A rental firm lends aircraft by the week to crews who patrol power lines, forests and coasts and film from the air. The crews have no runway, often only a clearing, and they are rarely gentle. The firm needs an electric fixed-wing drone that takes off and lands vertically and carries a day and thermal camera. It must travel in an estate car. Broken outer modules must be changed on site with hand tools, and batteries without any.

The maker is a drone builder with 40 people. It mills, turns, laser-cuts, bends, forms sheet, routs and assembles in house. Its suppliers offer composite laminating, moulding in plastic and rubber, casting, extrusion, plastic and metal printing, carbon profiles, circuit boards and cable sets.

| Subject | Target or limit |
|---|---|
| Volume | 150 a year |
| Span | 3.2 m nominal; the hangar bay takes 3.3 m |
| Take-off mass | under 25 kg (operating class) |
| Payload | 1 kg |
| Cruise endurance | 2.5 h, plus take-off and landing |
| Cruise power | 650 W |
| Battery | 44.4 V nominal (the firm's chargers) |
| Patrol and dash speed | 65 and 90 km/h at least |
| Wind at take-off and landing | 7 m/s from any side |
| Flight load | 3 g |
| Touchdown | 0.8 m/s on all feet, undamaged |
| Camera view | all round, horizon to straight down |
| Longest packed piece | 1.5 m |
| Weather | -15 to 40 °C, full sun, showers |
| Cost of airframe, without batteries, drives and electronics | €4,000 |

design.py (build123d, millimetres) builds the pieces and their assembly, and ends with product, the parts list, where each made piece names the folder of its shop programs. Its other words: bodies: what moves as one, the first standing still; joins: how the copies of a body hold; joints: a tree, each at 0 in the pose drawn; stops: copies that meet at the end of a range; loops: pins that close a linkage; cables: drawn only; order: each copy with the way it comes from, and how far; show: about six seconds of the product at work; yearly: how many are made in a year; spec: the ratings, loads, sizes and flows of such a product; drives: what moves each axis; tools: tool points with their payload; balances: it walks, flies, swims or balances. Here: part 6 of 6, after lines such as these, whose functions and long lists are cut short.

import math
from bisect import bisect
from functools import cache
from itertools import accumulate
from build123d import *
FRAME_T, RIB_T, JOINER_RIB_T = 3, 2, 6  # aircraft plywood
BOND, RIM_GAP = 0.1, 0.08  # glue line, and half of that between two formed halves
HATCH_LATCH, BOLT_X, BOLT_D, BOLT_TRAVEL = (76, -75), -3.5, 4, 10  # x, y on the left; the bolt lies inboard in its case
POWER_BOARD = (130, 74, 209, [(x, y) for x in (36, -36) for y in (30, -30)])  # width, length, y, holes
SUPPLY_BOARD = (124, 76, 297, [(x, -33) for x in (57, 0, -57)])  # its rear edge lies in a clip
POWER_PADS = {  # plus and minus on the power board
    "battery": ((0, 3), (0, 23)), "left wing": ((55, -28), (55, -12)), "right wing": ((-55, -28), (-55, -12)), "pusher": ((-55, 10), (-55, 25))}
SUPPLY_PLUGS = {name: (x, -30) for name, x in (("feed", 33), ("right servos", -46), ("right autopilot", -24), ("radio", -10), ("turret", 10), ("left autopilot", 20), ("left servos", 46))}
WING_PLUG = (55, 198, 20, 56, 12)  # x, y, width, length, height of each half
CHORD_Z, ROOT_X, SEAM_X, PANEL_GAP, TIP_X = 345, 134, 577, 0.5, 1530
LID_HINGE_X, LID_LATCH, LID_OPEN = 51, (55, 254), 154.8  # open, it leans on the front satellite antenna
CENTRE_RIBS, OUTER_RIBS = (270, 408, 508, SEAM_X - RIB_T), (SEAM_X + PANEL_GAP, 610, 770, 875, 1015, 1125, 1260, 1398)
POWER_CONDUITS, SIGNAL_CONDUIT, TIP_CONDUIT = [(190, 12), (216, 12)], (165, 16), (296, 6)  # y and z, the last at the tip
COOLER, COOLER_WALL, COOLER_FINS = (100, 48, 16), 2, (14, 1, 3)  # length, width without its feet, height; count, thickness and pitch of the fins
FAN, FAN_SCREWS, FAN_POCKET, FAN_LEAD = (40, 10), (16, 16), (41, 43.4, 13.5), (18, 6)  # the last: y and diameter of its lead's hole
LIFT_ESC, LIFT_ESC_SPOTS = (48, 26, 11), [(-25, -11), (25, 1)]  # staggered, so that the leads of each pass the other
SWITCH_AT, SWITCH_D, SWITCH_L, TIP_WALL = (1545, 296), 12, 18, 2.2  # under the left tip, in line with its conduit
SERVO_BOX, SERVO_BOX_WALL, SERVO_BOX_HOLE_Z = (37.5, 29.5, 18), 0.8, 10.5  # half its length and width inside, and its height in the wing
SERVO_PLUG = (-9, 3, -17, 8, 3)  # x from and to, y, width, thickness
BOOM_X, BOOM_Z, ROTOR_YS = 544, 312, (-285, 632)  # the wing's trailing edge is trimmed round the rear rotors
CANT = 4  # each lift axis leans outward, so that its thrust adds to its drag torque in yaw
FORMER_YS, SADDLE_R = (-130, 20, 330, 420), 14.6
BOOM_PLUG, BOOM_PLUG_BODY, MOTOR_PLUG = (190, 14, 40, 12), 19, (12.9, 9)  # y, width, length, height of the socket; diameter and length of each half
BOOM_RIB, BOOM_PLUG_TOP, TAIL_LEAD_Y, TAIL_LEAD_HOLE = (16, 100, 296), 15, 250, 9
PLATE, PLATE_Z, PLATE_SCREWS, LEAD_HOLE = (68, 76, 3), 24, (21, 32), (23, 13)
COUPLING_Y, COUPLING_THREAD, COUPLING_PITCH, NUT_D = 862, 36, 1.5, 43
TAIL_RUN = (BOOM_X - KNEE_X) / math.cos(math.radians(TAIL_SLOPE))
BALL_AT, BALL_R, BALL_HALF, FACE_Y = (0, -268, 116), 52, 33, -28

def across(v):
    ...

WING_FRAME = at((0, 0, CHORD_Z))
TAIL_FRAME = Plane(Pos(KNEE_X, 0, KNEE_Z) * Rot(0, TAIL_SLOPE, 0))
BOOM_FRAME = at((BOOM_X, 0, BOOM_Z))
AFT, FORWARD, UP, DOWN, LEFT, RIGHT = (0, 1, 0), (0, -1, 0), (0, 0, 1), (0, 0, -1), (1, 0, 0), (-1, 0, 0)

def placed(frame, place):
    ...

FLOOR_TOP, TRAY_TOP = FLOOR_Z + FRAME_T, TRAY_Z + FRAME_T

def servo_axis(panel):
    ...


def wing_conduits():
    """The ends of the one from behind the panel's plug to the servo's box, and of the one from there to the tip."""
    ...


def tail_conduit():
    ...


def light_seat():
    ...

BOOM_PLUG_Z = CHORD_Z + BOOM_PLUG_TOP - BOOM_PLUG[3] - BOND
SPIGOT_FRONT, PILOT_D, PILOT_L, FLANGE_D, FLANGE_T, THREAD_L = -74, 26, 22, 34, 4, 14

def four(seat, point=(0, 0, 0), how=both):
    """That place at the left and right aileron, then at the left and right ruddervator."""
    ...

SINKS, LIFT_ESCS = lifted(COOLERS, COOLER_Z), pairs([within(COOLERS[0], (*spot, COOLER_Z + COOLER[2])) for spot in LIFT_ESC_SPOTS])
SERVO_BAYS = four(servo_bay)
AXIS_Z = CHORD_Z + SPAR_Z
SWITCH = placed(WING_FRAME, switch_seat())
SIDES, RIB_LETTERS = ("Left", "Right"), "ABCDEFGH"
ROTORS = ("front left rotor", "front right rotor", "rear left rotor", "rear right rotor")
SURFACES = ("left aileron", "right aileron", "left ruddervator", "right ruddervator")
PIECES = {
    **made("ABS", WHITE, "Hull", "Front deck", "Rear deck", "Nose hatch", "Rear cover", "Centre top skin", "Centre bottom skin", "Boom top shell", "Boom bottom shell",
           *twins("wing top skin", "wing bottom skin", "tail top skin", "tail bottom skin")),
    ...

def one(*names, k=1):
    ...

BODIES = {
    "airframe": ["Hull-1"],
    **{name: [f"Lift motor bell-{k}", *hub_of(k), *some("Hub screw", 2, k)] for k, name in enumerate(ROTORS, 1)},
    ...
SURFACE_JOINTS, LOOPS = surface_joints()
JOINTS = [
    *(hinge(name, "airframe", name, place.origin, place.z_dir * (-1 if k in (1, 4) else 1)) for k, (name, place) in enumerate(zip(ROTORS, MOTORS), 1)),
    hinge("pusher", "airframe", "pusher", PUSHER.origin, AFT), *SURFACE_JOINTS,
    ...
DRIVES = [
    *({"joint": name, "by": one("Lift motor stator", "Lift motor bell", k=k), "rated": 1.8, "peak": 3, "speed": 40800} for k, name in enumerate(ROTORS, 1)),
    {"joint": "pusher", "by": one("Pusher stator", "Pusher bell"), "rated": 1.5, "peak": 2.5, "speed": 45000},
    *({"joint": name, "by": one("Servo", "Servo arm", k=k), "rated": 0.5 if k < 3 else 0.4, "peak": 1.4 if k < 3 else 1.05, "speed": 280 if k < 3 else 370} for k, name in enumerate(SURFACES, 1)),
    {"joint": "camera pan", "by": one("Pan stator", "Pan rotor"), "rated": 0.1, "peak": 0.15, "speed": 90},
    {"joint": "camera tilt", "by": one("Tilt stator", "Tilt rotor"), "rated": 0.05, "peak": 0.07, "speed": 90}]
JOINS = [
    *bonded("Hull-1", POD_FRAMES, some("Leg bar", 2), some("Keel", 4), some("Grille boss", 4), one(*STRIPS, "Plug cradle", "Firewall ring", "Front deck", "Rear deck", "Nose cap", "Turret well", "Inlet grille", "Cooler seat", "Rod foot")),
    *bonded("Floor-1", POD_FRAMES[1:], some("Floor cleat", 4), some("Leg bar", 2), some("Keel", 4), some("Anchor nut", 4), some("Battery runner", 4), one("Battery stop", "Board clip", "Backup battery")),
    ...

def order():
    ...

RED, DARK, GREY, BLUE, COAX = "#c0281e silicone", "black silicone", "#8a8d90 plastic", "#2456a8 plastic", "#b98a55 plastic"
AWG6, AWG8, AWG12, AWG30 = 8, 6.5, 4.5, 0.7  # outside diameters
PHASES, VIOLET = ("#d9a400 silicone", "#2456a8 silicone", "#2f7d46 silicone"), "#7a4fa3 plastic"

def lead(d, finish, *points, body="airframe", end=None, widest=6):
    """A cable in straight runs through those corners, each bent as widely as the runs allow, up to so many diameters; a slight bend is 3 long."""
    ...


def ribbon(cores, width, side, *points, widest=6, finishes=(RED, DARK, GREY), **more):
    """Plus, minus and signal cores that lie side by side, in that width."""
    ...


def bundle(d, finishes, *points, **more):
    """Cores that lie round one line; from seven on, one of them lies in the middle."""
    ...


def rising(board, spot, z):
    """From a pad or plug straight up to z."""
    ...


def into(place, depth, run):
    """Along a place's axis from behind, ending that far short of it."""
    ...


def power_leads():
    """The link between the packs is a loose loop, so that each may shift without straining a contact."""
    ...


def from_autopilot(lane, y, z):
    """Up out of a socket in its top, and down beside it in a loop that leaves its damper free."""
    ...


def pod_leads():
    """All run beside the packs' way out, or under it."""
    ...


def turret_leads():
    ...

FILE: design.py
def side_leads(s):
    """From the boards out to one wing tip, both lift motors and the tail."""
    name = "left" if s > 0 else "right"
    sided = lambda points: [Vector(p) if s > 0 else across(Vector(p)) for p in points]
    run = lambda d, finish, *points: lead(d, finish, *sided(points))
    flat = lambda cores, *side_and_points: ribbon(cores, 1.4 * cores, *sided(side_and_points))
    cores = lambda d, finishes, *points, **more: bundle(d, finishes, *sided(points), **more)
    thin, stop = (1, (GREY, BLUE, VIOLET)) if s > 0 else (1.4, ())  # on the left, the switch's common, run and stop cores run along
    on_board = lambda board, spot, z: [(s * x, y, z) for x, y, z in rising(board, spot, z)]
    plug_x, _, plug_w, _, plug_h = WING_PLUG
    socket_z, inboard, mouth = TRAY_TOP + plug_h / 2, plug_x - plug_w / 2, CENTRE_RIBS[2] + RIB_T
    from_plug = lambda y, z: [(plug_x, y, TRAY_TOP + 2 * plug_h), (plug_x, y, z)]
    boom_socket = lambda y: [(BOOM_X - 15, y, AXIS_Z), (BOOM_X - BOOM_PLUG[1] / 2, y, AXIS_Z)]
    signal_y, signal_z = SIGNAL_CONDUIT[0], CHORD_Z + SIGNAL_CONDUIT[1]
    along_signal = lambda start, dz: [*from_plug(start, signal_z + dz), (80, start, signal_z + dz), (115, signal_y, signal_z + dz), (mouth + 7, signal_y, signal_z + dz)]

    def controller(k, socket_y):
        """Its supply and signal through one conduit, and its phases through the next."""
        (y, z), x0, x1 = POWER_CONDUITS[k], *(LIFT_ESCS[k].origin.X + way * LIFT_ESC[0] / 2 for way in (-1, 1))
        z += CHORD_Z
        return [*(run(AWG12, finish, *from_plug(y + dy, z + 1), (x0, y + dy, z + 1)) for finish, dy in ((RED, -2.4), (DARK, 2.4))),
                run(2.5, GREY, *from_plug(y + 7, z + 5), (80, y + 7, z + 5), (115, y, z + 5), (x0, y, z + 5)),
                *cores(AWG12, PHASES, (x1, y, z + 2), (mouth + 6, y, z + 2), *boom_socket(socket_y))]

    boom = lambda *points: [BOOM_FRAME.from_local_coords(p) for p in points]
    plug_z, beside = BOOM_PLUG_Z - BOOM_Z - BOOM_PLUG_BODY + 5, SADDLE_R + AWG12 / 2 + 0.2

    def to_motor(way, y, k):
        """One of three phases: out of the plug's end, down round the tube, along its outer side, and up into the motor's socket."""
        start, socket, rank = BOOM_PLUG[0] + way * BOOM_PLUG[2] / 2, PLATE_Z + PLATE[2] + 1 - 2 * MOTOR_PLUG[1], k - 1
        round_tube = lambda y, angle, out=0: ((beside + out) * math.cos(math.radians(angle)), y, (beside + out) * math.sin(math.radians(angle)))
        dx, dy, drop = ((0, -2.6, 14), (2.3, 1.3, 17), (-2.3, 1.3, 17))[k]
        x, low = LEAD_HOLE[0] + dx, socket - drop
        canted = lambda x, y, z: Vector(x, y, z).rotate(Axis.Y, CANT)
        return boom((rank * (AWG12 + BOND), start, plug_z), (rank * (AWG12 + BOND), start + way * 6, plug_z), round_tube(start + way * 20, 58 - 20 * rank, 1), round_tube(start + way * 34, 24 - 19 * rank, 0.6),
                    round_tube(start + way * 47, -15.5 * rank), round_tube(y - way * 62, -15.5 * rank), canted(x, y - way * 24, low), canted(x, y + way * dy, low), canted(x, y + way * dy, socket))

    aileron, rudder = four(servo_axis)[::2]
    tail = lambda x, y, z=0: TAIL_FRAME.from_local_coords((x, y, z))
    light, panel_x, (_, plug_end, plug_y, _, _) = placed(WING_FRAME, light_seat()), SEAM_X + 12, SERVO_PLUG
    (root, box_in), (box_out, tip) = ([WING_FRAME.from_local_coords(p) for p in ends] for ends in wing_conduits())
    to_box = lambda dy: [p + Vector(0, dy, 0) for p in (Vector(panel_x, root.Y, root.Z), root, box_in + (box_in - root).normalized() * 3)]
    over_servo = lambda x, y: SERVO_BAYS[0].from_local_coords((x, y, SERVO_BOX[2] - 3))
    tail_in, tail_out = (TAIL_FRAME.from_local_coords(p) for p in tail_conduit())
    fan = [SINKS[0].from_local_coords((x, FAN_LEAD[0] + dy, z)) for x, dy, z in ((0, 0.5, FAN[1]), (0, 0.5, COOLER[2] + 6), (12, 4, COOLER[2] + 6), (20, 4, COOLER[2] + 6), (20, -4, COOLER[2] + 6))]
    at_servo = lambda servo, *spots: [servo.from_local_coords((x, plug_y, z)) for x, z in (*spots, (plug_end, 0))]
    to_light = [light.offset(-12).origin + Vector(0, 20, 0), *into(light, 4 - BOND, 8)]
    return [
        *(run(AWG8, finish, *on_board(POWER_BOARD, pad, TRAY_TOP)) for finish, pad in zip((RED, DARK), POWER_PADS[f"{name} wing"])),
        run(3.5, RED, *on_board(SUPPLY_BOARD, SUPPLY_PLUGS[f"{name} servos"], 297), (plug_x, 214, 297), (plug_x, 214, TRAY_TOP)),
        run(4, GREY, *from_autopilot(31, 192, socket_z + 1), (inboard, 192, socket_z + 1)),
        *controller(0, 187), *controller(1, 204), *cores(1, (RED, DARK), *fan),
        *(run(AWG12, finish, *to_motor(way, y, k)) for way, y in zip((-1, 1), ROTOR_YS) for k, finish in enumerate(PHASES)),
        *cores(1.4, (RED, DARK, GREY), *along_signal(173, -2), *boom_socket(175)),
        *flat(3, LEFT, *boom((-3, BOOM_PLUG[0] + BOOM_PLUG[2] / 2, plug_z + 3.5), (-3, 226, plug_z + 3.5), (0, TAIL_LEAD_Y - 6, 18), (0, TAIL_LEAD_Y + 12, 0), (0, COUPLING_Y - PILOT_L - 16.5, 0))),
        *flat(3, TAIL_FRAME.z_dir, (BOOM_X, COUPLING_Y - PILOT_L + 15.5, BOOM_Z), tail(TAIL_RUN, tail_out.Y - 1), tail_in, *at_servo(rudder, (12, 0))),
        *cores(thin, (RED, DARK, GREY, *stop), *along_signal(180, 2), (mouth + 14, 180, signal_z + 6), (mouth + 14, 218, signal_z + 6), (mouth + 14, 236, AXIS_Z - 1), (SEAM_X - 12, 236, AXIS_Z - 1), widest=8.4 / thin),
        *cores(1.4, (RED, DARK, GREY), *to_box(-2), over_servo(-24, -4), *at_servo(aileron, (16, 9), (16, 0))),
        *cores(thin, (RED, DARK, *stop), *to_box(2), over_servo(-24, 2), over_servo(22, 2), box_out - (tip - box_out).normalized() * 3, tip + Vector(10, 0, 0),
               *([SWITCH.from_local_coords((-SWITCH_D / 2, 0, -11))] if stop else to_light), widest=8.4 / thin),
        *(cores(1.4, (RED, DARK), SWITCH.from_local_coords((0, SWITCH_D / 2, -11)), *to_light) if stop else [])]


# Rails
#   44.4 V: two 6S packs in series through the link, a loop of 6 AWG between two latching plugs, one with the fuse (300 A); then 6 AWG through the anti-spark plug (300 A) and the contactor (300 A) to the power board;
#   15 A in cruise, 90 A in hover, 155 A in transition, and 252 A for seconds with all five motors at their peak (287 A on packs sagged to 39 V). Only a short opens the fuse.
#   The contactor's unswitched tap (10 A) feeds the supply board, where each of five step-down converters has its own fuse (3 A) and its own kind of plug for each voltage:
#   7.4 V 5 A for the left servos and light, and the same for the right (4.4 A with both stalled); 12 V 3 A for radio and turret (1.7 A); twice 5.2 V 3 A for the autopilot's two inputs.
#   The 14.8 V backup battery waits behind a diode at the converters' input, which takes 13 to 52 V; the autopilot switches it in at take-off and out after landing.
#   A second diode, in the feed from the tap, keeps its charge from the drives. A charger on the supply board fills it from the packs at 0.3 A, above 0 C only, and the autopilot reads its voltage before take-off.
# The 44.4 V wires, all motors' phases, the ribbons and the bundles run core by core. All other leads are sheathed cables that hold plus, minus and their signals.
# Motors, each with its driver and cable
#   Lift motors (36 A rated, 60 A peak): a 60 A controller each, on the wing's cooler, whose fan (12 V, 0.2 A) the outer one feeds and switches; 8 AWG to the wing plug (120 A), 12 AWG on; three 12 AWG phases through the boom plug and the motor's own plug (60 A).
#   Pusher (31 A, 52 A): the 80 A controller on the flank's cooler; 12 AWG from the power board; three 12 AWG phases to its plug in the rear frame. All five brake electrically.
#   Servos with their own drivers, sensors and plugs, and the tip lights: 7.4 V and the autopilot's signal through the wing plug, then the panel plug, or the boom and tail plugs.
#   Pan and tilt motors: the turret controller (12 V), by three phases and four encoder cores each. The tilt motor's seven, and eight for both cameras and the gyro on them,
#   take 15 of the slip ring's 18 ways, and one arm of the yoke each. A network lead takes the video from the turret controller to the radio.
# Stop: the switch under the left wing tip is wired to the contactor through the panel and wing plugs, and cuts all five drives whatever the autopilot does; so does the autopilot's stop output, on a command from the ground.
#   Autopilot, radio and servos stay on. Pulling the battery plug or the link's fuse plug, under the hand-latched hatch, cuts every rail on the ground.
# Inputs of the autopilot (5 V)
#   Current, voltage and the switch's state from the contactor; the drives' voltage from the power board; satellite receiver with two coaxial leads;
#   compass and airspeed sensor on one bus, with two hoses to the pitot-static probe; radio (12 V) with two coaxial leads; turret controller.
CABLES = [*power_leads(), *pod_leads(), *turret_leads(), *side_leads(1), *side_leads(-1)]

product = {
    "name": "Electric lift-plus-cruise VTOL drone, 3.2 m span", "yearly": 150, "balances": True,
    "pieces": PIECES, "bodies": BODIES, "joins": JOINS, "joints": JOINTS, "loops": LOOPS, "cables": CABLES, "drives": DRIVES, "order": order(),
    "stops": [{"joint": "lid", "at": LID_OPEN, "between": one("Lid", "Satellite antenna")},
              *({"joint": f"{side.lower()} hatch bolt", "at": end, "between": one(f"{side} hatch bolt", f"{side} hatch latch")} for side in SIDES for end in (0, BOLT_TRAVEL))],
    "tools": [{"on": "Turret well-1", "at": list(BALL_AT), "payload_kg": 1}],
    "show": [
        {"move": {"left aileron": 20, "right aileron": -20, "left ruddervator": 25, "right ruddervator": 25}, "seconds": 0.7},
        {"move": {"left aileron": -20, "right aileron": 20, "left ruddervator": -25, "right ruddervator": -25}, "seconds": 0.8},
        {"move": {**dict.fromkeys(SURFACES, 0), **dict.fromkeys(ROTORS, 1440), "camera tilt": 60}, "seconds": 1.8, "steady": True},
        {"move": {**dict.fromkeys(ROTORS, 2160), "pusher": 1080, "camera pan": 90, "left ruddervator": 12, "right ruddervator": 12}, "seconds": 1.4, "steady": True},
        {"move": {"pusher": 2520, "camera pan": -45, "camera tilt": 20, "left aileron": 12, "right aileron": -12, "left ruddervator": -10, "right ruddervator": 10}, "seconds": 1.6, "steady": True}],
    "spec": {"size": [3200, None, None], "grams": 23000, "volts": 44.4, "watts": 650, "run_hours": 2.5},
}
